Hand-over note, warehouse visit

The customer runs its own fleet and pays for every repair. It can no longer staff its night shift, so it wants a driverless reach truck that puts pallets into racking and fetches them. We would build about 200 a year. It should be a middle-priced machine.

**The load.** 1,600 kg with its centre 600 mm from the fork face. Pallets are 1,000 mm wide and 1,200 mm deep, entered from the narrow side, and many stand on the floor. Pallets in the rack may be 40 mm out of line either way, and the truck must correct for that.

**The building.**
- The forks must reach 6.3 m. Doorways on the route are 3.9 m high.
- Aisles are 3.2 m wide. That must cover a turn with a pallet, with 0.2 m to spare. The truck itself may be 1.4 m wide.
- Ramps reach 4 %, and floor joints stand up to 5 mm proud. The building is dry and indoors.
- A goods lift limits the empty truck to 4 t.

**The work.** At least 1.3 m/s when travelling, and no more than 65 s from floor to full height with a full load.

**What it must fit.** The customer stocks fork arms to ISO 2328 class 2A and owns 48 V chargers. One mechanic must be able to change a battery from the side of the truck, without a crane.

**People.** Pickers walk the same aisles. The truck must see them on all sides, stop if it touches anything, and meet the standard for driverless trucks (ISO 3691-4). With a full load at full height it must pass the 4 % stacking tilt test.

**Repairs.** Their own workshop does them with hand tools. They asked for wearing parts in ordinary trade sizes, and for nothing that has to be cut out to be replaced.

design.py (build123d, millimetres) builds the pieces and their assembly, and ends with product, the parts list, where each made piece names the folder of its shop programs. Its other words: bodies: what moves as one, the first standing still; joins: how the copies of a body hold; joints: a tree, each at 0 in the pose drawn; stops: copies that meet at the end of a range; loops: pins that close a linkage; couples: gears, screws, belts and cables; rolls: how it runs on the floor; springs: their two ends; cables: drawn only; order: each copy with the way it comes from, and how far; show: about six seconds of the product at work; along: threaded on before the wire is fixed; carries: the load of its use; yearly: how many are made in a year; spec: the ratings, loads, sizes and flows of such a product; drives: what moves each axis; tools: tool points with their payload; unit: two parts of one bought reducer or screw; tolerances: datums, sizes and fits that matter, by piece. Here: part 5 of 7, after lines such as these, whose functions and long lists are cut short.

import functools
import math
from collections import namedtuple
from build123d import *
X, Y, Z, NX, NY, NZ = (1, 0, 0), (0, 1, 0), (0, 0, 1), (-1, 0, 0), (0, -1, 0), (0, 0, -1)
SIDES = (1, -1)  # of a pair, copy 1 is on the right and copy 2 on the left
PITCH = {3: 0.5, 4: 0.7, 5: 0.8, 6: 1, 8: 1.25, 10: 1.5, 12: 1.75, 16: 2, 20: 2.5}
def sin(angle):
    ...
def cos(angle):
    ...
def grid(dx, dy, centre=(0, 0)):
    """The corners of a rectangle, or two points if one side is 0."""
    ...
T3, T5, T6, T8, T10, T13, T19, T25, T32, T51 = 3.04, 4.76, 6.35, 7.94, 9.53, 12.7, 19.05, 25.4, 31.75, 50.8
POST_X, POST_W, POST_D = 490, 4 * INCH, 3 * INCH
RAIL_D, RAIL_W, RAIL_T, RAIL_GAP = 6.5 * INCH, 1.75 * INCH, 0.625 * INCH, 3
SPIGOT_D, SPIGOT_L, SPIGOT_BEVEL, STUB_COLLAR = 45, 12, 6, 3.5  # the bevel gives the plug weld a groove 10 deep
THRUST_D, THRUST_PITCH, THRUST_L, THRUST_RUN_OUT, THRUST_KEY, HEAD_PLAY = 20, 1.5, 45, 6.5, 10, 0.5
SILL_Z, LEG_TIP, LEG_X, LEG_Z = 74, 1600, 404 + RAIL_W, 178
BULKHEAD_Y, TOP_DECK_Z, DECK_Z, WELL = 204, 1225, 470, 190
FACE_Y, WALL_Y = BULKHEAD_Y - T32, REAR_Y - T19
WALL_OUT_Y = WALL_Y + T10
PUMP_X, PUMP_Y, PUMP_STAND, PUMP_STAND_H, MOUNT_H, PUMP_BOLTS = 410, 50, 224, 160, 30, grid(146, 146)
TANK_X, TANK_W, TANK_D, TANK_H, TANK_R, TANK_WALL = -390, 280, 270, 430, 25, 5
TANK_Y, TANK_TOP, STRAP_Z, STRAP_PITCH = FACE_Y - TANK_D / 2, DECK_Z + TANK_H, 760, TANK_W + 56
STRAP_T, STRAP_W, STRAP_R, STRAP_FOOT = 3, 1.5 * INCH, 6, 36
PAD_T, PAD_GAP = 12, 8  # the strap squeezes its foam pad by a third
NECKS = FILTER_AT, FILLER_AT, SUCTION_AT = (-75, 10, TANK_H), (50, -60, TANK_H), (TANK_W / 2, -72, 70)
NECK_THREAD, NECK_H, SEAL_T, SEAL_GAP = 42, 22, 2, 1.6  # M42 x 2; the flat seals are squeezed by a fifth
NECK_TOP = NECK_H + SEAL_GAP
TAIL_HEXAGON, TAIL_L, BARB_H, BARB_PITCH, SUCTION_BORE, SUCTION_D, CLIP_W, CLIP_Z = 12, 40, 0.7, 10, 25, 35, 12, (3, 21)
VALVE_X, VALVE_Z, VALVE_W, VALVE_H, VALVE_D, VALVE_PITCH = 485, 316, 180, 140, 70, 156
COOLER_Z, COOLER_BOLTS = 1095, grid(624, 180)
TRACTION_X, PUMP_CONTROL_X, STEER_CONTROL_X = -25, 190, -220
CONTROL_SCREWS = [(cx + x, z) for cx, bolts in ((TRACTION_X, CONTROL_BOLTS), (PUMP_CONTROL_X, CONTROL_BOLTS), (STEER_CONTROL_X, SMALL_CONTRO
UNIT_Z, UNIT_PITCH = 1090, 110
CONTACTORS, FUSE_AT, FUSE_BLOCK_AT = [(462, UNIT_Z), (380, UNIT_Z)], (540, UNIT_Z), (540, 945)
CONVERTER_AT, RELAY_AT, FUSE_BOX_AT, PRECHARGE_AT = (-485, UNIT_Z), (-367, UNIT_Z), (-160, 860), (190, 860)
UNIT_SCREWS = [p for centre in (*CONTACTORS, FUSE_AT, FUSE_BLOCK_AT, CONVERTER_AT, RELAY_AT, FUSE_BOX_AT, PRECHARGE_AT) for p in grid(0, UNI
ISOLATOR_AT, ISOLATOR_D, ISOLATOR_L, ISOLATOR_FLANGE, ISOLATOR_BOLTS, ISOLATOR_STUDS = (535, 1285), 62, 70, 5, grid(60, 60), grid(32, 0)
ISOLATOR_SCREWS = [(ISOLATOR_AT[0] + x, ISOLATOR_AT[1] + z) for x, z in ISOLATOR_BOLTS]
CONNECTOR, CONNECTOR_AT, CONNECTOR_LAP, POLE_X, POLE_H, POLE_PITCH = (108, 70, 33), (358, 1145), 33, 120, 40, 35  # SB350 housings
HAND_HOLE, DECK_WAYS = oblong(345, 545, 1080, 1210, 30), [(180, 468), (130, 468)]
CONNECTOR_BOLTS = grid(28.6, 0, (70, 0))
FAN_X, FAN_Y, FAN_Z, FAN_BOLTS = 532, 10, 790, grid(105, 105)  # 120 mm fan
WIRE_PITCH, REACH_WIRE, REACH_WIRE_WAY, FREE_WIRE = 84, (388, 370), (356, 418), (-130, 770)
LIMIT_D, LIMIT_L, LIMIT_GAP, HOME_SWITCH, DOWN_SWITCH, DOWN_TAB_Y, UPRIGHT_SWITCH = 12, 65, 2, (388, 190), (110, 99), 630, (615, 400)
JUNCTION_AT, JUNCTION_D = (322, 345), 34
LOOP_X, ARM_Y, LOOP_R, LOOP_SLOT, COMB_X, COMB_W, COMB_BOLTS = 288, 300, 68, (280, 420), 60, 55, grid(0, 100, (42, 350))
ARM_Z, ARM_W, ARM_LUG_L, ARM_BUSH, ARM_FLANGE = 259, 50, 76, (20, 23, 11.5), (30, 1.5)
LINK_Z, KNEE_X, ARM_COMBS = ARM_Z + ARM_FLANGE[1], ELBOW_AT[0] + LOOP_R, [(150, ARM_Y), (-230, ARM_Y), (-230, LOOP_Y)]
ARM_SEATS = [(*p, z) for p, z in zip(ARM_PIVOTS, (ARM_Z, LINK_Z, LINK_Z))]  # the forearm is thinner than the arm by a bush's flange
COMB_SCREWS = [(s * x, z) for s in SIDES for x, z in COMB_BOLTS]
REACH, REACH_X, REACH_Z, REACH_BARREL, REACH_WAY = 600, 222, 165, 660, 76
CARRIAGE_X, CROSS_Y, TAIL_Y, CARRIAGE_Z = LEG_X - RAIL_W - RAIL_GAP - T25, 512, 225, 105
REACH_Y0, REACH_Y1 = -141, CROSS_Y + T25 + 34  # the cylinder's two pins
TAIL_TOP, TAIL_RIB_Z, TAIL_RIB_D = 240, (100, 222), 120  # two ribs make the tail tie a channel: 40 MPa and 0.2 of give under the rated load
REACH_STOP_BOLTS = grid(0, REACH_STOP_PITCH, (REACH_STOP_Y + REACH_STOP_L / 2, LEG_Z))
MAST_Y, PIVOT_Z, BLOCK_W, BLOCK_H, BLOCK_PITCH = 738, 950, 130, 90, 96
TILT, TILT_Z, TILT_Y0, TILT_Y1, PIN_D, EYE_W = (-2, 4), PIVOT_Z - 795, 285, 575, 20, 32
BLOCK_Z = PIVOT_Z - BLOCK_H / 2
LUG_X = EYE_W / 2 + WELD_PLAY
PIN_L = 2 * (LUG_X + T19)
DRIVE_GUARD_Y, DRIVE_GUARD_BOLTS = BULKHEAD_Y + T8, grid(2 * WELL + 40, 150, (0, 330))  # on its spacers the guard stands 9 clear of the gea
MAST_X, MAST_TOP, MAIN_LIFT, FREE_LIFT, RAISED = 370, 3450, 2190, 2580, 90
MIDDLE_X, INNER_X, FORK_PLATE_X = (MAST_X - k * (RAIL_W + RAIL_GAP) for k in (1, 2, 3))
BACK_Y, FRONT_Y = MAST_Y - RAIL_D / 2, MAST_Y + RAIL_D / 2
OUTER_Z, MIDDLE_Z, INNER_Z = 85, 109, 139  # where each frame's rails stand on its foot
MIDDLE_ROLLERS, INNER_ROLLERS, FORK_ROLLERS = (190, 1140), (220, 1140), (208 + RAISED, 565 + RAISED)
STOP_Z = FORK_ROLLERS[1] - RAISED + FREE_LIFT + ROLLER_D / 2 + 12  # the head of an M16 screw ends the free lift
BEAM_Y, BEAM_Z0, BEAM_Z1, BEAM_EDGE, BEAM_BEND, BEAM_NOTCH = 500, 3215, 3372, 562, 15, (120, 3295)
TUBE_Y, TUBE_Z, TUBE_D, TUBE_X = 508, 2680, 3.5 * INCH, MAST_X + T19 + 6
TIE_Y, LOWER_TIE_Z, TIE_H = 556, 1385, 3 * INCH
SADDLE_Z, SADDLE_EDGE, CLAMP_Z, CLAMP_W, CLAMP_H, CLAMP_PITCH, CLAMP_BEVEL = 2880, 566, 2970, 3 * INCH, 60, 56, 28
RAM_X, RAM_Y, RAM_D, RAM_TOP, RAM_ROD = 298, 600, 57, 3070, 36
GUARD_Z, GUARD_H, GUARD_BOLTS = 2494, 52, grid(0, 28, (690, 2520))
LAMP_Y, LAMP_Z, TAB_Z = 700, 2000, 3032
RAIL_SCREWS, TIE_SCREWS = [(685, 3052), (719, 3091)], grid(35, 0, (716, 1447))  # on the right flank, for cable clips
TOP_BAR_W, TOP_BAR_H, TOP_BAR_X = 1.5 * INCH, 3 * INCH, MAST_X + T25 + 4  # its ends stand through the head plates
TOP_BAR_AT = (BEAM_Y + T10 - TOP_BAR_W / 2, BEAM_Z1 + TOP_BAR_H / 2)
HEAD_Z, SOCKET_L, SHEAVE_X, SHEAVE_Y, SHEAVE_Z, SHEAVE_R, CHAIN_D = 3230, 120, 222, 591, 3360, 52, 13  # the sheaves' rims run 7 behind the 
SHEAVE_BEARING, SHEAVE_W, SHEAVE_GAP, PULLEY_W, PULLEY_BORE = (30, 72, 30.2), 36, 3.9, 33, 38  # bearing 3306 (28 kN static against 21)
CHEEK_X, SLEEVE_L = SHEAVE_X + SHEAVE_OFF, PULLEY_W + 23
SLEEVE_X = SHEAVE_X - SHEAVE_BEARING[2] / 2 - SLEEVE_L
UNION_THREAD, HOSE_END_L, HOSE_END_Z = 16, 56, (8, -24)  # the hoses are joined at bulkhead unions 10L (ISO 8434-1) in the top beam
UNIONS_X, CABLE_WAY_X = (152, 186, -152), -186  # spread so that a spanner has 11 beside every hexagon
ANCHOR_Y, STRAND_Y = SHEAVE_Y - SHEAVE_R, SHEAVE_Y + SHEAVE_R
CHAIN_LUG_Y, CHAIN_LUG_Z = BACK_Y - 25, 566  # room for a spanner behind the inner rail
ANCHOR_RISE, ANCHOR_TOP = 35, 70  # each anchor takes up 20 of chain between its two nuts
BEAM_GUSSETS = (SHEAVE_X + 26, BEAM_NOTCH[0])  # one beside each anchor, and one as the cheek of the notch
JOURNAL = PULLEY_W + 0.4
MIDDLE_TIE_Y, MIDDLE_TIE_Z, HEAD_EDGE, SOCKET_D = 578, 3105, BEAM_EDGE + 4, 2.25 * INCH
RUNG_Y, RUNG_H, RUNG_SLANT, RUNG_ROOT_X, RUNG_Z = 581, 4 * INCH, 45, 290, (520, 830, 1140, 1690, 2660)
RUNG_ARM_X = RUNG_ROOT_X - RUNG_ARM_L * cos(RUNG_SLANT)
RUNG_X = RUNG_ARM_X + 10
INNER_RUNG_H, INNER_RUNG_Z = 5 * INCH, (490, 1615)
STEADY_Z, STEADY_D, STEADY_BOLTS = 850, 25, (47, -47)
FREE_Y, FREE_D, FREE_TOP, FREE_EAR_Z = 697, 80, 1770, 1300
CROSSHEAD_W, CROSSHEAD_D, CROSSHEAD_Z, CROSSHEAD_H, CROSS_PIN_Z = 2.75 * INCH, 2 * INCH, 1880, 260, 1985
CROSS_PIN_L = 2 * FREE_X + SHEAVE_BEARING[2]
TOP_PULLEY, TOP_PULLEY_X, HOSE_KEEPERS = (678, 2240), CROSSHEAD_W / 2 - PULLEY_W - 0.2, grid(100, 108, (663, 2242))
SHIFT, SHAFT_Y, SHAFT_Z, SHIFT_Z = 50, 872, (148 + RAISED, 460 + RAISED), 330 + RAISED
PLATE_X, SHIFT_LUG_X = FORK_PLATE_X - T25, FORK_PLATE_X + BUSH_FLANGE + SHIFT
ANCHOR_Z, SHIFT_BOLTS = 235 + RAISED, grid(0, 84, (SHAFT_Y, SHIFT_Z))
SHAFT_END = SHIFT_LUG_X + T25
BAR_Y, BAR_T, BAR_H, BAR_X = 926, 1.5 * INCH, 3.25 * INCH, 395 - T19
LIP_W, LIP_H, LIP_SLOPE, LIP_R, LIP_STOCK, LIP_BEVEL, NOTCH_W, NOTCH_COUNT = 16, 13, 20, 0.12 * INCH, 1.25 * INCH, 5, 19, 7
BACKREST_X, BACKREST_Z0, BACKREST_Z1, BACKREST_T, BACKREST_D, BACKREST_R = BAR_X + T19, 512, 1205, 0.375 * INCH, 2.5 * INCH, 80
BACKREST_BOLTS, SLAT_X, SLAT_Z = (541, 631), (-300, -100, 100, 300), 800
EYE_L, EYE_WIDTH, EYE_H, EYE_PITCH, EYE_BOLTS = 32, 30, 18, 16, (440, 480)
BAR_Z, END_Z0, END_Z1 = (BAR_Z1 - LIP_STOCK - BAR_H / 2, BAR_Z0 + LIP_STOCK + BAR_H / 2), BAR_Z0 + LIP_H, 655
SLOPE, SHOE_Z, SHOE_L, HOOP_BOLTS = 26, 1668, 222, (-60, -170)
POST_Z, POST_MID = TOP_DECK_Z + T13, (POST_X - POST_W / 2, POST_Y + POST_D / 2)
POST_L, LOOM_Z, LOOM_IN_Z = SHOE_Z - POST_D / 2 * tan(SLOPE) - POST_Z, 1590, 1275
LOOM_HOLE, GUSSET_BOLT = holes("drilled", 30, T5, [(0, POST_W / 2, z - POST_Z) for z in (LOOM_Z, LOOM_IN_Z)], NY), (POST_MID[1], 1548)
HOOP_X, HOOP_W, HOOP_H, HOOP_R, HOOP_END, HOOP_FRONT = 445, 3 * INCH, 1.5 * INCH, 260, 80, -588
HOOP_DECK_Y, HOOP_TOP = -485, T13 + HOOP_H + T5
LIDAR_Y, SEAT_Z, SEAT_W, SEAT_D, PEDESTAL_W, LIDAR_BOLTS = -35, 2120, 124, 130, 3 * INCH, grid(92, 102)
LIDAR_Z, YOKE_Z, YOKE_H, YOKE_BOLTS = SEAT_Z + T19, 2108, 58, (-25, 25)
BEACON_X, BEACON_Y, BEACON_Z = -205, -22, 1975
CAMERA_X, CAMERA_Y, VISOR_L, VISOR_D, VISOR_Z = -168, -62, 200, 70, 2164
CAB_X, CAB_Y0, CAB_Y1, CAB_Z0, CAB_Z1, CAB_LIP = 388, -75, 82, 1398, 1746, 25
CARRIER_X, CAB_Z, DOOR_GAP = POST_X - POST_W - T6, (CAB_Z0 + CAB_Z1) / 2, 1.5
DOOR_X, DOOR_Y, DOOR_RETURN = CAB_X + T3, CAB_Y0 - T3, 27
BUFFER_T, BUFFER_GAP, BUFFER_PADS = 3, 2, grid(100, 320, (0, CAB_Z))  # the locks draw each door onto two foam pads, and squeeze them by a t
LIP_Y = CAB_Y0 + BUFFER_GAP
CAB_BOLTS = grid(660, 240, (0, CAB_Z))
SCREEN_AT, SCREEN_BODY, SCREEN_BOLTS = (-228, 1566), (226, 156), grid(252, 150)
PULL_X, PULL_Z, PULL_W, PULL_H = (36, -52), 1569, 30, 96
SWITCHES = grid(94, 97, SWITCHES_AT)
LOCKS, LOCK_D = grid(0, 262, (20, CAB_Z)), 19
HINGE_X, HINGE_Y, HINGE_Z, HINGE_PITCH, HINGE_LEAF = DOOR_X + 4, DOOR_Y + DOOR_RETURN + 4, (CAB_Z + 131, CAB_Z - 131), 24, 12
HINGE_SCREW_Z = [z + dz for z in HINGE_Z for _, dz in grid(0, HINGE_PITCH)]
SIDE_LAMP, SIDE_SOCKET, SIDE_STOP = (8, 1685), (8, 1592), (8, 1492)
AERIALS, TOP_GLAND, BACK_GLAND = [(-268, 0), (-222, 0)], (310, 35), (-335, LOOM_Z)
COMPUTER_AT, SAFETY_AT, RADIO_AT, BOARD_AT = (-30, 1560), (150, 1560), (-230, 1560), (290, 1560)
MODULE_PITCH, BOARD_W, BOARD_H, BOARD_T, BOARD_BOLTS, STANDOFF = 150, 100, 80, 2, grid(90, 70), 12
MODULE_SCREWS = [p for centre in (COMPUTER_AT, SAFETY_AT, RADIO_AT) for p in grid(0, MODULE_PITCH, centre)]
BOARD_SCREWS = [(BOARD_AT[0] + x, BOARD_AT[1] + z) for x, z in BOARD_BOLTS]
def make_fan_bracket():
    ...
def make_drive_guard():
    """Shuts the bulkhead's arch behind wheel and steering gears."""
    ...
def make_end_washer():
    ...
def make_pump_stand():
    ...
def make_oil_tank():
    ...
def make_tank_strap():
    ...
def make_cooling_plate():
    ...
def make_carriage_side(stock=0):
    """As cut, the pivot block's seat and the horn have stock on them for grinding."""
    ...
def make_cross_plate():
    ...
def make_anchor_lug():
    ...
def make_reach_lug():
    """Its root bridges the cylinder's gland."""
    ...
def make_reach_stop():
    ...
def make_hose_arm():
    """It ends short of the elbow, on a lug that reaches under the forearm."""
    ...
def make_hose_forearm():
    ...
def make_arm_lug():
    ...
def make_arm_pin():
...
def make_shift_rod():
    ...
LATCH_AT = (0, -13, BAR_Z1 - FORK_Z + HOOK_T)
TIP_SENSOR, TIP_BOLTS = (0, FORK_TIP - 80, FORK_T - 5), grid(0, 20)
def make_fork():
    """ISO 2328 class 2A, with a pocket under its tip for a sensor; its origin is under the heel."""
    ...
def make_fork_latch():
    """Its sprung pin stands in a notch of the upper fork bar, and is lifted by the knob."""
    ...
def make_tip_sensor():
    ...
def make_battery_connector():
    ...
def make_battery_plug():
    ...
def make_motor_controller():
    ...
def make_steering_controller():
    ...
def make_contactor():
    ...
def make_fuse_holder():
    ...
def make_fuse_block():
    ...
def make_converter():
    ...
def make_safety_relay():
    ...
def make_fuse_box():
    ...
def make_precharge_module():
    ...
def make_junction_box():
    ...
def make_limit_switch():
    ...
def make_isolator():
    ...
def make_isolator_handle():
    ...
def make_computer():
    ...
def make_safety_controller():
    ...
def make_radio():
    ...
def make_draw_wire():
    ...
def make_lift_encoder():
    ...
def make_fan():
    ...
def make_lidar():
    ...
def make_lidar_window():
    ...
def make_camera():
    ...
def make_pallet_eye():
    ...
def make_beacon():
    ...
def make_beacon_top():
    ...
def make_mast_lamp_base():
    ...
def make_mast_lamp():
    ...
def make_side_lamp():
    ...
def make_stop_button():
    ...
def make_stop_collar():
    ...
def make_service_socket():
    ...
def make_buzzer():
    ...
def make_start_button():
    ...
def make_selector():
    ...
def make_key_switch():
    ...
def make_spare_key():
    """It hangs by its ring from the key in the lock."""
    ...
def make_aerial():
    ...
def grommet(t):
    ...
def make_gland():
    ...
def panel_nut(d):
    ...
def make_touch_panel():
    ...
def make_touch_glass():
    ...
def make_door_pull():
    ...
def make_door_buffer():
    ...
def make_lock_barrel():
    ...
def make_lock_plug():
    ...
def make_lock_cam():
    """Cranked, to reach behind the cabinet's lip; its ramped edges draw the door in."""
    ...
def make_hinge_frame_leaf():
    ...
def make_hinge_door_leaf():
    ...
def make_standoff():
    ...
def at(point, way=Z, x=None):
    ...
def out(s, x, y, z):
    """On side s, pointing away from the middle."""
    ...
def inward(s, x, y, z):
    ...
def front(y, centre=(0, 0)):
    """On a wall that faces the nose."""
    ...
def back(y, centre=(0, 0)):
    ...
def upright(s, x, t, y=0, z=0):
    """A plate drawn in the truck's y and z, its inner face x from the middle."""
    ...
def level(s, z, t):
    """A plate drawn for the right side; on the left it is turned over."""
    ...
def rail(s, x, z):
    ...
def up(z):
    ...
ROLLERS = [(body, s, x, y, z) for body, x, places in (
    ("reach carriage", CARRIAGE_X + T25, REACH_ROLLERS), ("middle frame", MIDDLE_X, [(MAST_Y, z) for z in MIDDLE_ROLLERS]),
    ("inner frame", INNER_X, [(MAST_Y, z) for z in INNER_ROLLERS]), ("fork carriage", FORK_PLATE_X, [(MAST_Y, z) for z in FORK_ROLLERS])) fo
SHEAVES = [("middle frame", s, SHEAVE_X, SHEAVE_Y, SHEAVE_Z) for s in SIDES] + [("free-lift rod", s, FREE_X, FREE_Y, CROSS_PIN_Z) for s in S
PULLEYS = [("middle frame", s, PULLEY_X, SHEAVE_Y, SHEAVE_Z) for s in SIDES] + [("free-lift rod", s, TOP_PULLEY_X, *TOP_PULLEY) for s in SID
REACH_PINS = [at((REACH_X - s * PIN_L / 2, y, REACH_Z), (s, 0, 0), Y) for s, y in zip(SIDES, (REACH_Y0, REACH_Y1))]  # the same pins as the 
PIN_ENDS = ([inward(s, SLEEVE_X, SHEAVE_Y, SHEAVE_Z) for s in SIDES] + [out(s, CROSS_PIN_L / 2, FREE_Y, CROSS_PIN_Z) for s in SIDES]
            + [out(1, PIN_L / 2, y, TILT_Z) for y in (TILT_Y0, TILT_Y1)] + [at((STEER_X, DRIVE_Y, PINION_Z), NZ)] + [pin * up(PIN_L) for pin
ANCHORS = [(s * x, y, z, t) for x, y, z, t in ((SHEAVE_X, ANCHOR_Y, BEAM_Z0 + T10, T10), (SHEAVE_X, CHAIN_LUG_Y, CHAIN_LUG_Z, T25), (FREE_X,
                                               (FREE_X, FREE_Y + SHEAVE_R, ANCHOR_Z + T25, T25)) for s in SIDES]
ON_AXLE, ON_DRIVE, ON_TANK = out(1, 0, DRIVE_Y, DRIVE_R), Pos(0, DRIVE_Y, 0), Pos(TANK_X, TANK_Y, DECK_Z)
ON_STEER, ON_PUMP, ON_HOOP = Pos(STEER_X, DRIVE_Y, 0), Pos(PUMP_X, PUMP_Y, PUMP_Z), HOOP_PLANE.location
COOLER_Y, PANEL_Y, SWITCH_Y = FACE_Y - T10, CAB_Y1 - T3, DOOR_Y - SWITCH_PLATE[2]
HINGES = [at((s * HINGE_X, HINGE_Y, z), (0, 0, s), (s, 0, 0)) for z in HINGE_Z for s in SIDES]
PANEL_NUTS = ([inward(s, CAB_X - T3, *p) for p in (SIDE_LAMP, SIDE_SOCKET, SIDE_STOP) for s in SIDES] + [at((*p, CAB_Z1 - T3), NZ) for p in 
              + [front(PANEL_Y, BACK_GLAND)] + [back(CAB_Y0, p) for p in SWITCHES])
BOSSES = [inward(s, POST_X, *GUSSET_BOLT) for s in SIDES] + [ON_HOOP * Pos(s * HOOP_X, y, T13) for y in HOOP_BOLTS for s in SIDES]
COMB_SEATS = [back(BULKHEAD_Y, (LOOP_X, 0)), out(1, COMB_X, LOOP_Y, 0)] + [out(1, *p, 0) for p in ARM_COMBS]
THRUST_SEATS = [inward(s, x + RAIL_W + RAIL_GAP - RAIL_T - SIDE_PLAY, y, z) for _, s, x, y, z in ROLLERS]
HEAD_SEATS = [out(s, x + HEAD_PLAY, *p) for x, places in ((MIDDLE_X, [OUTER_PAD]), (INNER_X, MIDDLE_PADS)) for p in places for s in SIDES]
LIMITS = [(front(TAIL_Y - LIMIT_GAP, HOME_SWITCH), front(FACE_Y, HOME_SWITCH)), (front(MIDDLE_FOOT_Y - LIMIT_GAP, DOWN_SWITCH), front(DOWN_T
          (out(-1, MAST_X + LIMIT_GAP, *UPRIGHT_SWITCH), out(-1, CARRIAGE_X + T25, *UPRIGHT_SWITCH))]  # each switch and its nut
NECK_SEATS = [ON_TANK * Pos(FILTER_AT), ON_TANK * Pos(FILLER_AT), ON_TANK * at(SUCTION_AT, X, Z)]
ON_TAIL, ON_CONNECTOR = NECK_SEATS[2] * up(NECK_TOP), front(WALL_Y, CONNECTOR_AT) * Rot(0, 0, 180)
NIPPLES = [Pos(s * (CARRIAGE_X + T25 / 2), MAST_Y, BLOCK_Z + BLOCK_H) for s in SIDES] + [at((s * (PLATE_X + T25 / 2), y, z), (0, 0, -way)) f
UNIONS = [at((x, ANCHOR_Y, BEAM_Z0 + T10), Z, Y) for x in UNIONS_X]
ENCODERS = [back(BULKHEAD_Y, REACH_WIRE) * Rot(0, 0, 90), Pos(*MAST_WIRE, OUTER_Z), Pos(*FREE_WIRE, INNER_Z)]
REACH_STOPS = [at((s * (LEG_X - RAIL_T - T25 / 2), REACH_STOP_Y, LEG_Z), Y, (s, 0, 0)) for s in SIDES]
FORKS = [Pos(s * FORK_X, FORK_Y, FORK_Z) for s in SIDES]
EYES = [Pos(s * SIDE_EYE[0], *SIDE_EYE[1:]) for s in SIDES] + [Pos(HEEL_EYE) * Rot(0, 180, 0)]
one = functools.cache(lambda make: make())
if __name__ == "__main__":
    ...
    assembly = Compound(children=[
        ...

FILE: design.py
        back(DRIVE_GUARD_Y) * make_drive_guard(),  # Drive guard-1
        *[back(DRIVE_GUARD_Y + T3, p) * button_screw(6, 20) for p in DRIVE_GUARD_BOLTS],  # Drive guard screw

        Pos(PUMP_X, PUMP_Y, DECK_Z) * make_pump_stand(),  # Pump stand-1
        *[ON_PUMP * Pos(*p, -MOUNT_H) * one(make_rubber_mount) for p in PUMP_BOLTS],  # Rubber mount
        ON_PUMP * make_pump_motor(),  # Pump motor-1
        ON_PUMP * make_gear_pump(),  # Gear pump-1

        *[ON_PUMP * at((*p, -16), NZ) * cap_screw(10, 30) for p in PUMP_FLANGE_BOLTS],  # Pump flange screw
        *[ON_PUMP * Pos(*p, 14) * cap_screw(8, 25) for p in PUMP_BOLTS],  # Pump screw
        ON_TANK * make_oil_tank(),  # Oil tank-1
        *[seat * one(make_tank_neck) for seat in NECK_SEATS],  # Tank neck
        *[seat * up(NECK_H) * one(make_neck_seal) for seat in NECK_SEATS],  # Neck seal
        ON_TANK * Pos(FILTER_AT) * up(NECK_TOP) * make_return_filter(),  # Return filter-1
        ON_TANK * Pos(FILLER_AT) * up(NECK_TOP) * make_filler_cap(),  # Filler cap-1
        ON_TAIL * make_suction_stub(),  # Suction stub-1
        ON_TAIL * up(TAIL_HEXAGON) * make_suction_cuff(),  # Suction cuff-1
        *[ON_TAIL * up(TAIL_HEXAGON + z) * one(make_hose_clip) for z in CLIP_Z],  # Hose clip
        Pos(TANK_X, FACE_Y, STRAP_Z) * Rot(0, 0, 90) * make_tank_strap(),  # Tank strap-1
        back(FACE_Y - TANK_D - PAD_GAP, (TANK_X, STRAP_Z)) * make_tank_pad(),  # Tank pad-1
        *[front(FACE_Y - STRAP_T, p) * cap_screw(8, 16) for p in grid(STRAP_PITCH, 0, (TANK_X, STRAP_Z))],  # Strap screw
        front(FACE_Y, (VALVE_X, VALVE_Z)) * make_valve_block(),  # Valve block-1
        *[front(FACE_Y - VALVE_D, p) * cap_screw(8, 80) for p in grid(VALVE_PITCH, 0, (VALVE_X, VALVE_Z))],  # Valve screw
        front(FACE_Y, (0, COOLER_Z)) * make_cooling_plate(),  # Cooling plate-1
        *[front(COOLER_Y, (x, COOLER_Z + z)) * cap_screw(8, 20) for x, z in COOLER_BOLTS],  # Cooling plate screw
        *[front(COOLER_Y, (x, COOLER_Z)) * one(make_motor_controller) for x in (TRACTION_X, PUMP_CONTROL_X)],  # Motor controller
        front(COOLER_Y, (STEER_CONTROL_X, COOLER_Z)) * make_steering_controller(),  # Steering controller-1
        *[front(COOLER_Y - 8, (x, COOLER_Z + z)) * cap_screw(6, 16) for x, z in CONTROL_SCREWS],  # Controller screw
        *[front(FACE_Y, p) * one(make_contactor) for p in CONTACTORS],  # Contactor
        front(FACE_Y, FUSE_AT) * make_fuse_holder(),  # Fuse holder-1
        front(FACE_Y, FUSE_BLOCK_AT) * make_fuse_block(),  # Fuse block-1
        front(FACE_Y, FUSE_BOX_AT) * make_fuse_box(),  # Fuse box-1
        front(FACE_Y, RELAY_AT) * make_safety_relay(),  # Safety relay-1
        back(WALL_OUT_Y, ISOLATOR_AT) * make_isolator(),  # Isolator-1
        back(WALL_OUT_Y, ISOLATOR_AT) * make_isolator_handle(),  # Isolator handle-1
        *[back(WALL_OUT_Y + ISOLATOR_FLANGE, p) * cap_screw(6, 16) for p in ISOLATOR_SCREWS],  # Isolator screw
        ON_CONNECTOR * make_battery_connector(),  # Battery connector-1
        ON_CONNECTOR * make_battery_plug(),  # Battery plug-1
        *[ON_CONNECTOR * Pos(*p, CONNECTOR[2]) * cap_screw(6, 40) for p in CONNECTOR_BOLTS],  # Connector screw
        *[Pos(*p, POST_Z) * grommet(T13) for p in DECK_WAYS],  # Deck grommet
        front(FACE_Y, PRECHARGE_AT) * make_precharge_module(),  # Precharge module-1
        front(FACE_Y, CONVERTER_AT) * make_converter(),  # Converter-1
        *[front(FACE_Y - 8, p) * cap_screw(6, 16) for p in UNIT_SCREWS],  # Unit screw
        upright(1, FAN_X, T6) * make_fan_bracket(),  # Fan bracket-1
        out(1, FAN_X + T6, FAN_Y, FAN_Z) * make_fan(),  # Fan-1
        *[out(1, FAN_X + T6 + 25, FAN_Y + y, FAN_Z + z) * cap_screw(4, 30) for y, z in FAN_BOLTS],  # Fan screw
        *[place * one(make_draw_wire) for place in ENCODERS[::2]],  # Draw-wire sensor
        ENCODERS[1] * make_lift_encoder(),  # Lift encoder-1
        *[place * Pos(*p, 8) * cap_screw(6, 16) for place in ENCODERS for p in grid(WIRE_PITCH, 0)],  # Sensor screw
        *[place * one(make_limit_switch) for place, _ in LIMITS],  # Limit switch
        *[place * panel_nut(LIMIT_D) for _, place in LIMITS],  # Switch nut
        front(CROSS_Y, JUNCTION_AT) * make_junction_box(),  # Junction box-1
        *[front(CROSS_Y - 8, p) * cap_screw(6, 16) for p in grid(0, UNIT_PITCH, JUNCTION_AT)],  # Junction screw

        at((REACH_X, REACH_Y0, REACH_Z), Y, X) * make_reach_barrel(),  # Reach barrel-1
        at((REACH_X, REACH_Y0, REACH_Z), Y, X) * make_reach_rod(),  # Reach rod-1
        *[Pos(REACH_X, 0, 0) * upright(s, LUG_X, T19, REACH_Y0, REACH_Z) * one(make_anchor_lug) for s in SIDES],  # Anchor lug
        *[Pos(REACH_X, 0, 0) * upright(s, LUG_X, T19, REACH_Y1, REACH_Z) * one(make_reach_lug) for s in SIDES],  # Reach lug
        *[stop * one(make_reach_stop) for stop in REACH_STOPS],  # Reach stop
        *[stop * Rot(180, 0, 0) * one(make_reach_buffer) for stop in REACH_STOPS],  # Reach buffer
        *[inward(s, LEG_X - RAIL_T - T25, *p) * sunk_screw(12, 40) for p in REACH_STOP_BOLTS for s in SIDES],  # Reach stop screw
        *[place * sunk_screw(12, 45) for place in (*[at((s * RAM_X, RAM_Y, OUTER_Z - T25), NZ) for s in SIDES], at((0, FREE_Y, INNER_Z - T25), NZ))],  # Cylinder screw
        *[upright(s, CARRIAGE_X, T25) * one(make_carriage_side) for s in SIDES],  # Carriage side
        front(CROSS_Y + T25) * make_cross_plate(),  # Cross plate-1
        front(TAIL_Y + T25) * make_tail_tie(),  # Tail tie-1
        *[up(z) * one(make_tail_rib) for z in TAIL_RIB_Z],  # Tail rib
        up(LINK_Z) * make_hose_arm(),  # Hose arm-1
        up(LINK_Z + ARM_FLANGE[1]) * make_hose_forearm(),  # Hose forearm-1
        *[Pos(p) * up(-T13) * Rot(0, 0, a) * one(make_arm_lug) for p, a in zip(ARM_SEATS, (0, 45, 180))],  # Arm lug
        *[Pos(p) * one(make_arm_bush) for p in ARM_SEATS],  # Arm bush
        *[Pos(p) * one(make_arm_pin) for p in ARM_SEATS],  # Arm pin
        *[at(p, NZ) * up(T13) * sunk_screw(10, 25) for p in ARM_SEATS],  # Arm screw
        *[seat * up(-T6) * one(make_comb_frame) for seat in COMB_SEATS[2:]],  # Comb frame
        upright(1, COMB_X - T10, T10) * make_comb_bracket(),  # Comb bracket-1
        *[seat * level(s, 0, T10) * one(make_hose_comb) for seat in COMB_SEATS for s in SIDES],  # Hose comb
        *[seat * Pos(*p, T10) * one(make_washer) for seat in COMB_SEATS for p in COMB_SCREWS],  # Comb washer
        *[seat * Pos(*p, T10 + WASHER_T) * cap_screw(6, 20) for seat in COMB_SEATS for p in COMB_SCREWS],  # Comb screw
        *[upright(s, LUG_X, T19, TILT_Y0, TILT_Z) * one(make_tail_lug) for s in SIDES],  # Tail lug
        *[upright(s, LUG_X, T19, TILT_Y1, TILT_Z) * one(make_foot_lug) for s in SIDES],  # Foot lug
        at((0, TILT_Y0, TILT_Z), Y, X) * make_tilt_barrel(),  # Tilt barrel-1
        at((0, TILT_Y0, TILT_Z), Y, X) * make_tilt_rod(),  # Tilt rod-1
        *[pin * one(make_tilt_pin) for pin in [out(1, -PIN_L / 2, y, TILT_Z) for y in (TILT_Y0, TILT_Y1)] + REACH_PINS],  # Tilt pin
        *[upright(s, CARRIAGE_X, T25, MAST_Y, PIVOT_Z) * one(make_pivot_block) for s in SIDES],  # Pivot block
        *[Pos(s * (CARRIAGE_X + T25 / 2), MAST_Y + y, BLOCK_Z + BLOCK_H) * cap_screw(12, 110) for y, _ in grid(BLOCK_PITCH, 0) for s in SIDES],  # Pivot screw
        *[inward(s, *p) * one(make_bush) for p in [(-CARRIAGE_X, MAST_Y, PIVOT_Z)] + [(FORK_PLATE_X, SHAFT_Y, z) for z in SHAFT_Z] for s in SIDES],  # Bush
        *[place * one(make_grease_nipple) for place in NIPPLES],  # Grease nipple
        *[out(*roller[1:]) * one(make_roller_stub) for roller in ROLLERS],  # Roller stub
        *[out(*roller[1:]) * up(STUB_COLLAR) * one(make_roller_hub) for roller in ROLLERS],  # Roller hub
        *[out(*roller[1:]) * up(STUB_COLLAR) * one(make_roller) for roller in ROLLERS],  # Roller
        *[seat * one(make_thrust_pad) for seat in THRUST_SEATS],  # Thrust pad
        *[seat * one(make_head_pad) for seat in HEAD_SEATS],  # Head pad
        *[end * one(make_end_washer) for end in PIN_ENDS],  # End washer
        *[end * up(T5) * hex_bolt(10, 20) for end in PIN_ENDS],  # End bolt

        rail(1, MAST_X, OUTER_Z) * make_outer_rail(1),  # Right outer rail-1
        rail(-1, MAST_X, OUTER_Z) * make_outer_rail(-1),  # Left outer rail-1
        up(OUTER_Z - T25) * make_outer_foot(),  # Outer foot-1
        *[out(s, MAST_X, MAST_Y, PIVOT_Z) * one(make_trunnion) for s in SIDES],  # Trunnion
        up(LOWER_TIE_Z) * make_lower_tie(),  # Lower tie-1
        *[upright(s, MAST_X, T19) * one(make_tie_ear) for s in SIDES],  # Tie ear
        out(1, -TUBE_X, TUBE_Y, TUBE_Z) * make_tie_tube(),  # Tie tube-1
        *[out(s, TUBE_X, TUBE_Y, TUBE_Z) * one(make_tube_cap) for s in SIDES],  # Tube cap
        front(DOWN_TAB_Y) * make_switch_tab(),  # Switch tab-1
        upright(-1, MAST_X - T6, T6) * make_tilt_flag(),  # Tilt flag-1
        *[upright(s, MAST_X, T25) * one(make_head_plate) for s in SIDES],  # Head plate
        out(1, -TOP_BAR_X, *TOP_BAR_AT) * make_top_bar(),  # Top bar-1
        make_top_beam(),  # Top beam-1
        *[upright(s, x, T10) * one(make_beam_gusset) for x in BEAM_GUSSETS for s in SIDES],  # Beam gusset
        *[union * one(make_hose_union) for union in UNIONS],  # Hose union
        *[union * up(-T10 - 6) * one(make_union_nut) for union in UNIONS],  # Union nut
        *[union * up(z) * Rot(a, 0, 0) * one(make_hose_end) for z, a in zip(HOSE_END_Z, (0, 180)) for union in UNIONS],  # Hose end
        Pos(CABLE_WAY_X, ANCHOR_Y, BEAM_Z0 + T10) * make_beam_grommet(),  # Beam grommet-1
        level(1, SADDLE_Z, T19) * make_saddle(1),  # Right saddle-1
        level(-1, SADDLE_Z, T19) * make_saddle(-1),  # Left saddle-1
        *[upright(s, RAM_X + CLAMP_W / 2, T6, z=CLAMP_Z) * one(make_clamp_tab) for s in SIDES],  # Clamp tab
        *[Pos(s * RAM_X, RAM_Y, CLAMP_Z) * Rot(0, 0, 90 - 90 * s) * one(make_cylinder_collar) for s in SIDES],  # Cylinder collar
        *[out(s, RAM_X + CLAMP_W / 2 + T6, RAM_Y + y, CLAMP_Z + CLAMP_H / 2) * cap_screw(8, 16) for y, _ in grid(CLAMP_PITCH, 0) for s in SIDES],  # Collar screw
        up(GUARD_Z) * make_hose_guard(),  # Hose guard-1
        *[out(1, MAST_X + T6, *p) * hex_bolt(8, 20) for p in GUARD_BOLTS],  # Guard bolt
        Pos(MAST_X, LAMP_Y + 15, TAB_Z) * make_mast_tab(),  # Mast tab-1
        *[out(1, x, *p) * button_screw(6, 8) for x, places in ((MAST_X, RAIL_SCREWS), (MAST_X + T10, TIE_SCREWS)) for p in places],  # Mast screw
        *[out(s, MAST_X, LAMP_Y, LAMP_Z) * one(make_mast_lamp_base) for s in SIDES],  # Mast lamp base
        *[out(s, MAST_X, LAMP_Y, LAMP_Z) * one(make_mast_lamp) for s in SIDES],  # Mast lamp
        *[Pos(s * RAM_X, RAM_Y, OUTER_Z) * one(make_lift_barrel) for s in SIDES],  # Lift barrel
        *[Pos(s * RAM_X, RAM_Y, OUTER_Z) * one(make_lift_rod) for s in SIDES],  # Lift rod
        *[Pos(x, y, z) * one(make_chain_anchor) for x, y, z, _ in ANCHORS],  # Chain anchor
        *[at((x, y, z - t), NZ, X) * lock_nut(16) for x, y, z, t in ANCHORS],  # Anchor nut
        *[Pos(x, y, z) * one(make_counter_nut) for x, y, z, _ in ANCHORS],  # Counter nut

        *[rail(s, MIDDLE_X, MIDDLE_Z) * one(make_middle_rail) for s in SIDES],  # Middle rail
        up(MIDDLE_Z - T19) * make_middle_foot(),  # Middle foot-1
        *[level(s, HEAD_Z, T25) * one(make_ram_head) for s in SIDES],  # Ram head
        *[Pos(s * RAM_X, RAM_Y, HEAD_Z - SOCKET_L) * one(make_rod_socket) for s in SIDES],  # Rod socket
        *[upright(s, MIDDLE_X - T13, T13) * one(make_head_gusset) for s in SIDES],  # Head gusset
        *[upright(s, CHEEK_X, T25) * one(make_sheave_cheek) for s in SIDES],  # Sheave cheek
        front(MIDDLE_TIE_Y + T19) * make_middle_tie(),  # Middle tie-1
        *[out(1, -RUNG_X, RUNG_Y + T13 / 2, z) * one(make_middle_rung) for z in RUNG_Z],  # Middle rung
        *[at((s * RUNG_ARM_X, RUNG_Y + T13, z), (s * cos(RUNG_SLANT), sin(RUNG_SLANT), 0), (s * sin(RUNG_SLANT), -cos(RUNG_SLANT), 0)) * one(make_rung_arm) for s in SIDES for z in RUNG_Z],  # Rung arm
        *[place * cap_screw(12, 45) for place in (*[Pos(s * RAM_X, RAM_Y, HEAD_Z + T25) for s in SIDES], out(1, SHAFT_END, SHAFT_Y, SHIFT_Z))],  # Rod screw
        *[inward(s, CHEEK_X + T25, SHEAVE_Y, SHEAVE_Z) * one(make_sheave_pin) for s in SIDES],  # Sheave pin
        *[out(s, SLEEVE_X, SHEAVE_Y, SHEAVE_Z) * one(make_pulley_sleeve) for s in SIDES],  # Pulley sleeve
        *[out(s, SLEEVE_X + JOURNAL, SHEAVE_Y, SHEAVE_Z) * one(make_pulley_spacer) for s in SIDES],  # Pulley spacer
        *[out(s, *p) * one(make_sheave_spacer) for p in ((CHEEK_X - SHEAVE_GAP, SHEAVE_Y, SHEAVE_Z), (CROSSHEAD_W / 2, FREE_Y, CROSS_PIN_Z)) for s in SIDES],  # Sheave spacer
        *[out(*sheave[1:]) * up(-SHEAVE_W / 2) * one(make_sheave) for sheave in SHEAVES],  # Sheave
        *[out(*sheave[1:]) * up(-SHEAVE_BEARING[2] / 2) * bearing_ring(SHEAVE_BEARING, False) for sheave in SHEAVES],  # Sheave bearing inner
        *[out(*sheave[1:]) * up(-SHEAVE_BEARING[2] / 2) * bearing_ring(SHEAVE_BEARING, True) for sheave in SHEAVES],  # Sheave bearing outer
        *[out(*pulley[1:]) * one(make_hose_pulley) for pulley in PULLEYS],  # Hose pulley

        *[rail(s, INNER_X, INNER_Z) * one(make_inner_rail) for s in SIDES],  # Inner rail
        up(INNER_Z - T25) * make_inner_foot(),  # Inner foot-1
        up(MAST_TOP) * make_inner_head(),  # Inner head-1
        front(MIDDLE_TIE_Y + T13) * make_inner_tie(),  # Inner tie-1
        *[up(z) * one(make_inner_rung) for z in INNER_RUNG_Z],  # Inner rung
        *[level(s, CHAIN_LUG_Z - T25, T25) * one(make_chain_lug) for s in SIDES],  # Chain lug
        up(STEADY_Z) * make_steady(),  # Cylinder steady-1
        *[front(BACK_Y - STEADY_D, (x, STEADY_Z + T25 / 2)) * cap_screw(10, 40) for x in STEADY_BOLTS],  # Steady screw
        *[inward(s, INNER_X - RAIL_T, MAST_Y, STOP_Z) * cap_screw(16, 16) for s in SIDES],  # Stop screw
        Pos(0, FREE_Y, INNER_Z) * make_free_barrel(),  # Free-lift barrel-1
        Pos(0, FREE_Y, INNER_Z) * make_free_rod(),  # Free-lift rod-1
        Pos(0, FREE_Y, CROSSHEAD_Z) * make_crosshead(),  # Crosshead-1
        out(1, -CROSS_PIN_L / 2, FREE_Y, CROSS_PIN_Z) * make_cross_pin(),  # Cross pin-1
        *[upright(s, CROSSHEAD_W / 2, T6) * one(make_pulley_plate) for s in SIDES],  # Pulley plate
        out(1, -CROSSHEAD_W / 2, *TOP_PULLEY) * make_pulley_axle(),  # Pulley axle-1
        out(1, CROSSHEAD_W / 2 + T6, *TOP_PULLEY) * hex_bolt(10, 100),  # Pulley bolt-1
        out(-1, CROSSHEAD_W / 2 + T6, *TOP_PULLEY) * lock_nut(10),  # Pulley nut-1
        *[out(1, -CROSSHEAD_W / 2, *p) * one(make_hose_keeper) for p in HOSE_KEEPERS],  # Hose keeper
        *[out(1, CROSSHEAD_W / 2 + T6, *p) * hex_bolt(6, 100) for p in HOSE_KEEPERS],  # Keeper bolt
        *[out(-1, CROSSHEAD_W / 2 + T6, *p) * lock_nut(6) for p in HOSE_KEEPERS],  # Keeper nut

        *[upright(s, PLATE_X, T25) * one(make_roller_plate) for s in SIDES],  # Roller plate
        up(ANCHOR_Z) * make_anchor_plate(),  # Anchor plate-1
        out(1, -PLATE_X, FRONT_Y + 25, FORK_ROLLERS[1] - 15) * make_carriage_tie(),  # Carriage tie-1
        out(1, PLATE_X, SHAFT_Y, SHIFT_Z) * make_shift_barrel(),  # Shift barrel-1
        out(1, PLATE_X, SHAFT_Y, SHIFT_Z) * make_shift_rod(),  # Shift rod-1
        *[inward(1, PLATE_X - 14, *p) * cap_screw(10, 30) for p in SHIFT_BOLTS],  # Shift screw
        *[out(1, -SHAFT_END, SHAFT_Y, z) * one(make_shift_shaft) for z in SHAFT_Z],  # Shift shaft
        *[upright(s, SHIFT_LUG_X, T25) * one(make_shift_lug) for s in SIDES],  # Shift lug
        *[out(s, SHAFT_END, SHAFT_Y, z) * one(make_shaft_cap) for z in SHAFT_Z for s in SIDES],  # Shaft cap
        *[out(s, SHAFT_END + T6, SHAFT_Y, z) * hex_bolt(12, 25) for z in SHAFT_Z for s in SIDES],  # Shaft bolt
        *[out(1, -BAR_X, BAR_Y + BAR_T / 2, z) * one(make_fork_bar) for z in BAR_Z],  # Fork bar

        *[at((x, BAR_Y + BAR_T / 2, z + s * (BAR_H + LIP_STOCK) / 2), (s, 0, 0), Y) * one(make_fork_lip) for s, z in zip(SIDES, BAR_Z) for x in (0, -s * BAR_X)],  # Fork lip
        *[Pos(s * (BAR_X + T19 / 2), BAR_Y + BAR_T / 2, END_Z0) * Rot(0, 0, 90 - 90 * s) * one(make_end_bar) for s in SIDES],  # End bar
        *[out(s, BACKREST_X, BAR_Y + BAR_T / 2, z) * sunk_screw(12, 45) for z in BAR_Z for s in SIDES],  # End bar screw
        *[fork * one(make_fork) for fork in FORKS],  # Fork
        *[fork * Pos(LATCH_AT) * one(make_fork_latch) for fork in FORKS],  # Fork latch
        *[fork * Pos(TIP_SENSOR) * one(make_tip_sensor) for fork in FORKS],  # Tip sensor
        *[fork * Pos(TIP_SENSOR) * at((*p, -8), NZ) * button_screw(3, 12) for p in TIP_BOLTS for fork in FORKS],  # Tip sensor screw
        at((0, BAR_Y + BACKREST_D / 2, 0), Y, X) * make_backrest_frame(),  # Backrest frame-1
        out(1, -BACKREST_X, BAR_Y + BACKREST_D / 2, SLAT_Z) * make_backrest_rail(),  # Backrest rail-1
        *[Pos(x, BAR_Y + BACKREST_D - BAR_T / 2, SLAT_Z + BACKREST_T / 2) * one(make_backrest_slat) for x in SLAT_X],  # Backrest slat
        *[upright(s, BACKREST_X, T10) * one(make_backrest_rib) for s in SIDES],  # Backrest rib
        *[out(s, BACKREST_X + BACKREST_T, BAR_Y + BAR_T / 2, z) * hex_bolt(12, 25) for z in BACKREST_BOLTS for s in SIDES],  # Backrest bolt
        *[place * one(make_eye_bracket) for place in (up(0), Pos(0, 2 * BAR_Y + BAR_T, 0) * Rot(0, 0, 180))],  # Pallet sensor bracket
        make_heel_bracket(),  # Heel sensor bracket-1
        *[out(s, BACKREST_X + T5, BAR_Y + BAR_T / 2, z) * hex_bolt(8, 20) for z in EYE_BOLTS for s in SIDES],  # Bracket bolt
        *[place * one(make_pallet_eye) for place in EYES],  # Pallet sensor
        *[place * at((*p, -T5), NZ) * button_screw(5, 12) for place in EYES for p in grid(EYE_PITCH, 0)],  # Pallet sensor screw

        at((*POST_MID, POST_Z), Z, NY) * make_post(),  # Post-1
        at((-POST_MID[0], POST_MID[1], POST_Z), Z, NY) * make_cable_post(),  # Cable post-1
        *[inward(-1, POST_X - POST_W, POST_MID[1], z) * grommet(T5) for z in (LOOM_Z, LOOM_IN_Z)],  # Grommet
        *[ON_HOOP * level(s, 0, T13) * one(make_hoop_shoe) for s in SIDES],  # Hoop shoe
        *[upright(s, POST_X, T6) * one(make_hoop_gusset) for s in SIDES],  # Hoop gusset
        *[out(s, POST_X + T6, *GUSSET_BOLT) * hex_bolt(10, 20) for s in SIDES],  # Gusset bolt
        *[upright(s, CARRIER_X, T6) * one(make_cabinet_carrier) for s in SIDES],  # Cabinet carrier
        front(CAB_Y1 + T10) * make_cabinet_plate(),  # Cabinet plate-1
        ON_HOOP * up(T13 + HOOP_H / 2) * make_hoop(),  # Hoop-1
        *[ON_HOOP * at((s * HOOP_X, y, 0), NZ) * hex_bolt(10, 25) for y in HOOP_BOLTS for s in SIDES],  # Hoop bolt
        *[place * one(make_thread_boss) for place in BOSSES],  # Thread boss
        *[ON_HOOP * up(z - T5) * one(make_hoop_deck) for z in (HOOP_TOP, T13)],  # Hoop deck
        at((0, LIDAR_Y, SEAT_Z), NZ, Y) * make_pedestal(),  # Pedestal-1
        Pos(0, LIDAR_Y, SEAT_Z) * make_lidar_seat(),  # Lidar seat-1
        Pos(0, LIDAR_Y, LIDAR_Z) * make_lidar(),  # Lidar-1
        Pos(0, LIDAR_Y, LIDAR_Z) * make_lidar_window(),  # Lidar window-1
        *[at((x, LIDAR_Y + y, SEAT_Z), NZ) * cap_screw(5, 25) for x, y in LIDAR_BOLTS],  # Lidar screw
        Pos(0, LIDAR_Y, YOKE_Z) * make_sensor_yoke(),  # Sensor yoke-1
        *[out(s, SEAT_W / 2 + T3, LIDAR_Y + y, SEAT_Z + T19 / 2) * button_screw(6, 12) for y in YOKE_BOLTS for s in SIDES],  # Yoke screw
        Pos(0, CAMERA_Y, VISOR_Z) * make_camera_visor(),  # Camera visor-1
        Pos(CAMERA_X, CAMERA_Y, VISOR_Z - T3) * make_camera(),  # Camera-1
        *[Pos(*p, VISOR_Z) * button_screw(5, 12) for p in grid(120, 0, (CAMERA_X, CAMERA_Y))],  # Camera screw
        at((BEACON_X, BEACON_Y, BEACON_Z), NZ, Y) * make_beacon_post(),  # Beacon post-1
        Pos(BEACON_X, BEACON_Y, BEACON_Z) * make_beacon(),  # Beacon-1
        Pos(BEACON_X, BEACON_Y, BEACON_Z) * make_beacon_top(),  # Beacon top-1

        make_cabinet(),  # Cabinet-1
        *[upright(s, CAB_X - T3, T3) * one(make_cabinet_side) for s in SIDES],  # Cabinet side
        *[front(LIP_Y, p) * one(make_door_buffer) for p in BUFFER_PADS],  # Door buffer
        *[front(PANEL_Y, p) * cap_screw(8, 12) for p in CAB_BOLTS],  # Cabinet screw
        *[out(s, CAB_X, *SIDE_LAMP) * one(make_side_lamp) for s in SIDES],  # Side lamp
        out(1, CAB_X, *SIDE_SOCKET) * make_service_socket(),  # Service socket-1
        out(-1, CAB_X, *SIDE_SOCKET) * make_buzzer(),  # Buzzer-1
        *[out(s, CAB_X, *SIDE_STOP) * one(make_stop_collar) for s in SIDES],  # Stop collar
        *[out(s, CAB_X + 2, *SIDE_STOP) * one(make_stop_button) for s in SIDES],  # Stop button
        *[Pos(*p, CAB_Z1) * one(make_aerial) for p in AERIALS],  # Aerial
        *[place * one(make_gland) for place in (Pos(*TOP_GLAND, CAB_Z1), back(CAB_Y1, BACK_GLAND))],  # Gland
        *[place * panel_nut(22) for place in PANEL_NUTS],  # Panel nut
        front(PANEL_Y, COMPUTER_AT) * make_computer(),  # Computer-1
        front(PANEL_Y, SAFETY_AT) * make_safety_controller(),  # Safety controller-1
        front(PANEL_Y, RADIO_AT) * make_radio(),  # Radio-1
        *[front(PANEL_Y - 3, p) * button_screw(3, 6) for p in MODULE_SCREWS],  # Module screw
        *[front(CAB_Y1, p) * one(make_standoff) for p in BOARD_SCREWS],  # Standoff
        front(CAB_Y1 - STANDOFF, BOARD_AT) * make_lamp_board(),  # Lamp board-1
        *[front(CAB_Y1 - STANDOFF - BOARD_T, p) * cap_screw(3, 8) for p in BOARD_SCREWS],  # Board screw
        front(CAB_Y0) * make_switch_door(),  # Switch door-1
        front(CAB_Y0) * make_screen_door(),  # Screen door-1
        front(CAB_Y0 + T3) * make_door_rebate(),  # Door rebate-1
        *[hinge * one(make_hinge_frame_leaf) for hinge in HINGES],  # Hinge frame leaf
        *[hinge * one(make_hinge_door_leaf) for hinge in HINGES],  # Hinge door leaf
        *[out(s, HINGE_X - 1, HINGE_Y + HINGE_LEAF, z) * button_screw(3, 10) for z in HINGE_SCREW_Z for s in SIDES],  # Frame leaf screw
        *[out(s, HINGE_X - 1, HINGE_Y - HINGE_LEAF, z) * button_screw(3, 6) for z in HINGE_SCREW_Z for s in SIDES],  # Door leaf screw
        front(DOOR_Y, SCREEN_AT) * make_touch_panel(),  # Touch panel-1
        front(DOOR_Y, SCREEN_AT) * make_touch_glass(),  # Touch glass-1
        *[back(CAB_Y0, (SCREEN_AT[0] + x, SCREEN_AT[1] + z)) * button_screw(4, 8) for x, z in SCREEN_BOLTS],  # Panel screw
        *[front(DOOR_Y, (x, PULL_Z)) * one(make_door_pull) for x in PULL_X],  # Door pull
        front(DOOR_Y) * make_switch_plate(),  # Switch plate-1
        *[front(SWITCH_Y, p) * one(make_selector) for p in SWITCHES[:2]],  # Selector
        front(SWITCH_Y, SWITCHES[2]) * make_start_button(),  # Start button-1
        front(SWITCH_Y, SWITCHES[3]) * make_key_switch(),  # Key switch-1
        front(SWITCH_Y, SWITCHES[3]) * Pos(0, -12, 30) * one(make_spare_key),  # Spare switch key-1
        *[front(DOOR_Y, p) * one(make_lock_barrel) for p in LOCKS],  # Lock barrel
        *[front(DOOR_Y, p) * Rot(0, 0, a) * one(make_lock_cam) for p, a in zip(LOCKS, (0, 180))],  # Lock cam
        *[front(DOOR_Y, p) * one(make_lock_plug) for p in LOCKS],  # Lock plug
        *[front(DOOR_Y, p) * Pos(0, -9, 24) * one(make_spare_key) for p in LOCKS],  # Spare key
        *[back(DOOR_Y + 17, p) * button_screw(4, 6) for p in LOCKS],  # Cam screw
        *[back(CAB_Y0, p) * panel_nut(LOCK_D) for p in LOCKS],  # Lock nut
    ])


# ---------------------------------------------------------------- what the pieces are

GREY, YELLOW = "#41566b paint", "#f2d000 paint"
S355, S235, C45 = "structural steel S355", "mild steel S235", "steel C45"


def made(material, finish, names, **more):
    return {name: {"folder": name.lower().replace(" ", "_"), "material": material, "finish": finish, **more} for name in names.split(", ")}


def female(bores):
    return [{"male": False, "d": b.d, "pitch": b.fine or PITCH[b.d], "from": b.at, "to": tuple(Vector(b.at) + Vector(b.along) * b.depth)} for b in bores]


def male(d, z0, z1, pitch=None):
    return [{"male": True, "d": d, "pitch": pitch or PITCH[d], "from": (0, 0, z0), "to": (0, 0, z1)}]


def unit(what, *parts):
    """A bought unit and its parts: name, finish, material, grams and threads."""
    return {name: {"bought": what, "finish": finish, "material": material, "grams": grams, "threads": sum(threads, [])} for name, finish, material, grams, *threads in parts}


def nut_thread(d, pitch, length=5):
    return [{**male(d, 0, length, pitch)[0], "male": False}]


PANEL_THREAD = male(22, 0, -32, 1.5)
# Socket screws are class 10.9 and hexagon bolts 8.8; all without a lock nut are set with medium threadlocker
STANDARD = {
    "ISO7380 M3x6": "Module screw, Door leaf screw", "ISO7380 M3x10": "Frame leaf screw", "ISO7380 M4x6": "Cam screw", "ISO7380 M4x8": "Panel screw",
    "ISO7380 M3x12": "Tip sensor screw", "ISO7380 M5x12": "Scanner screw, Pallet sensor screw, Camera screw", "ISO7380 M6x8": "Mast screw, Flank screw", "ISO7380 M8x16": "Scanner foot screw",
    "ISO7380 M6x12": "Hood screw, Yoke screw, Tab screw, Socket screw", "ISO7380 M8x35": "Axle screw", "ISO10642 M10x35": "Keeper screw", "ISO10642 M12x45": "Cylinder screw, End bar screw",
    "ISO4762 M3x8": "Board screw", "ISO4762 M4x30": "Fan screw", "ISO4762 M5x25": "Lidar screw", "ISO4762 M6x16": "Controller screw, Unit screw, Sensor screw, Isolator screw, Junction screw",
    "ISO4762 M6x20": "Comb screw", "ISO7380 M6x20": "Drive guard screw", "ISO10642 M10x25": "Arm screw",
    "ISO4762 M6x40": "Connector screw", "ISO4762 M10x40": "Steady screw", "ISO10642 M12x40": "Reach stop screw", "ISO2338 10x40": "Slewing dowel",
    "ISO4762 M8x12": "Cabinet screw", "ISO4762 M8x16": "Strap screw, Collar screw", "ISO4762 M8x20": "Cooling plate screw", "ISO4762 M8x25": "Steering screw, Pump screw",
    "ISO4762 M8x70": "Brake screw", "ISO4762 M8x80": "Valve screw", "ISO4762 M10x30": "Motor screw, Shift screw, Pump flange screw, Castor screw", "ISO4762 M10x80": "Ring gear screw",
    "ISO4762 M16x16": "Stop screw", "ISO4762 M12x35": "Wheel screw", "ISO4762 M12x45": "Slewing screw, Rod screw", "ISO4762 M12x110": "Pivot screw", "ISO4762 M16x55": "Drive plate screw",
    "ISO4017 M8x20": "Guard bolt, Bracket bolt", "ISO4017 M10x20": "End bolt, Gusset bolt", "ISO4017 M10x25": "Hoop bolt", "ISO4017 M10x100": "Pulley bolt", "ISO4017 M12x25": "Backrest bolt, Shaft bolt",
    "ISO4017 M6x100": "Keeper bolt", "ISO7040 M6": "Keeper nut", "ISO7040 M10": "Pulley nut", "ISO7040 M16": "Anchor nut", "ISO4032 M16": "Counter nut",
    "ISO7089 M6": "Hood washer, Comb washer", "STANDOFF M3x12": "Standoff",
}
PIECES = {
    **made(S355, GREY, "Bulkhead, Side plate, Floor plate, Drive deck, Battery floor, Rear wall, Top deck, Right leg channel, Left leg channel, Leg top, Sill, Wheel cheek, Drive plate, "
           "Carriage side, Cross plate, Tail tie, Tail lug, Foot lug, Pivot block, Roller stub, Right outer rail, Left outer rail, Outer foot, Trunnion, Tie ear, Tie tube, "
           "Head plate, Top bar, Top beam, Beam gusset, Right saddle, Left saddle, Middle rail, Middle foot, Ram head, Rod socket, Head gusset, Sheave cheek, Middle tie, "
           "Inner rail, Inner foot, Inner head, Inner tie, Cylinder steady, Crosshead, Roller plate, Anchor plate, Carriage tie, Shift lug, Fork bar, Fork lip, End bar, "
           "Leg web, Anchor lug, Reach lug, Reach stop, Tail rib, Middle rung, Rung arm, Inner rung, Chain lug, Castor bracket"),
    **made(S235, GREY, "Wheel arch, Skirt, Wheel guard, Bumper rail, Hood flange, Battery bed, Battery keeper, Pump stand, Tank strap, Fan bracket, Lower tie, Tube cap, Clamp tab, "
           "Hose guard, Mast tab, Pulley plate, Backrest frame, Backrest rail, Backrest slat, Backrest rib, Pallet sensor bracket, Post, Cable post, Hoop shoe, Hoop gusset, "
           "Cabinet carrier, Cabinet plate, Hoop, Hoop deck, Pedestal, Lidar seat, Beacon post, Thread boss, Comb bracket, Right scanner bracket, Left scanner bracket, "
           "Fork scanner tab, Heel sensor bracket, Battery guide, Counterweight, Nose weight, Hose keeper, Guard spacer, Hose arm, Hose forearm, Arm lug, Comb frame, Switch tab, Tilt flag"),
    **made("steel DC01", GREY, "Cabinet, Cabinet side, Drive guard"),
    **made("steel DC01", "#62646f paint", "Sensor yoke, Camera visor"),
    **made("steel DC01", YELLOW, "Switch door, Screen door, Door rebate"),
    **made("stainless steel 304", "stainless steel", "Switch plate"),
    **made("ABS", YELLOW, "Hood"),
    **made("ABS", "#544d56 plastic", "Badge plate, Lower trim"),
    **made(C45, "blackened steel", "Load hub, Sheave"),
    **made(S235, "zinc steel", "End washer, Shaft cap, Mid spacer, End spacer, Sheave spacer, Pulley sleeve, Pulley spacer, Pulley axle, Arm pin"),
    **made("alloy steel 42CrMo4", "blackened steel", "Load axle, Ring gear, Steering pinion, Tilt pin, Sheave pin, Cross pin"),
    **made("hardened shaft steel", "steel", "Shift shaft"),
    **made("phosphor bronze", "bronze", "Bush"),
    **made("phosphor bronze", "bronze", "Thrust pad, Head pad", threads=male(THRUST_D, THRUST_RUN_OUT, THRUST_L, THRUST_PITCH)),
    **made("aluminium 6061-T6", "aluminium", "Cooling plate, Cylinder collar"),
    **made("acetal (POM)", "black plastic", "Hose pulley, Hose comb"),
    **made("HDPE", "black plastic", "Oil tank"),
    **made("FR4", "green plastic", "Lamp board"),
    **made("steel DC01", "zinc steel", "Castor shim"),
    **{name: {"bought": size, "finish": "zinc steel"} for size, names in STANDARD.items() for name in names.split(", ")},
    **unit("press-on polyurethane tyre on a steel band, 285 x 100 - 210", ("Load tyre", "#a85a24 plastic", "polyurethane", 5000)),
    **unit("sprung swivel castor with twin polyurethane wheels 100 x 40, 900 kg rolling, 2250 kg standing; its coil has 123 N/mm and is 64 mm free",
           ("Castor plate", "zinc steel", "steel", 1820), ("Castor head", "zinc steel", "steel", 2150), ("Castor rocker", "zinc steel", "steel", 1120), ("Castor spring", "red paint", "spring steel", 90),
           ("Castor hub", "black paint", "cast iron", 950), ("Castor tyre", "#a85a24 plastic", "polyurethane", 190)),
    **unit("ball bearing 6308-2RS", ("Wheel bearing inner", "steel", "bearing steel", 250), ("Wheel bearing outer", "steel", "bearing steel", 390)),
    **unit("double-row ball bearing 3306-2RS", ("Sheave bearing inner", "steel", "bearing steel", 210), ("Sheave bearing outer", "steel", "bearing steel", 320)),
    **unit("sealed mast roller 132.6 x 26, bore 55, full-complement cylindrical rollers", ("Roller hub", "steel", "bearing steel", 760), ("Roller", "steel", "bearing steel", 1550)),
    **unit("flanged PTFE-lined bush 20 x 23 x 11.5, ISO 3547", ("Arm bush", "bronze", "steel", 12)),
    **unit("leaf chain anchor bolt M16 for BL544", ("Chain anchor", "zinc steel", "steel", 280, male(16, ANCHOR_RISE, -50))),
    **unit("grease nipple DIN 71412 A, M6 x 1", ("Grease nipple", "zinc steel", "steel", 3, male(6, 0, -5.5))),
    **unit("rubber buffer 20 x 15 with M6 stud", ("Reach buffer", "black rubber", "rubber", 12, male(6, 0, -10))),
    **unit("steel conveyor roller 40 x 140 on ball bearings, axle 12, 1.6 kN", ("Battery roller axle", "steel", "steel", 260), ("Battery roller", "zinc steel", "steel", 440)),
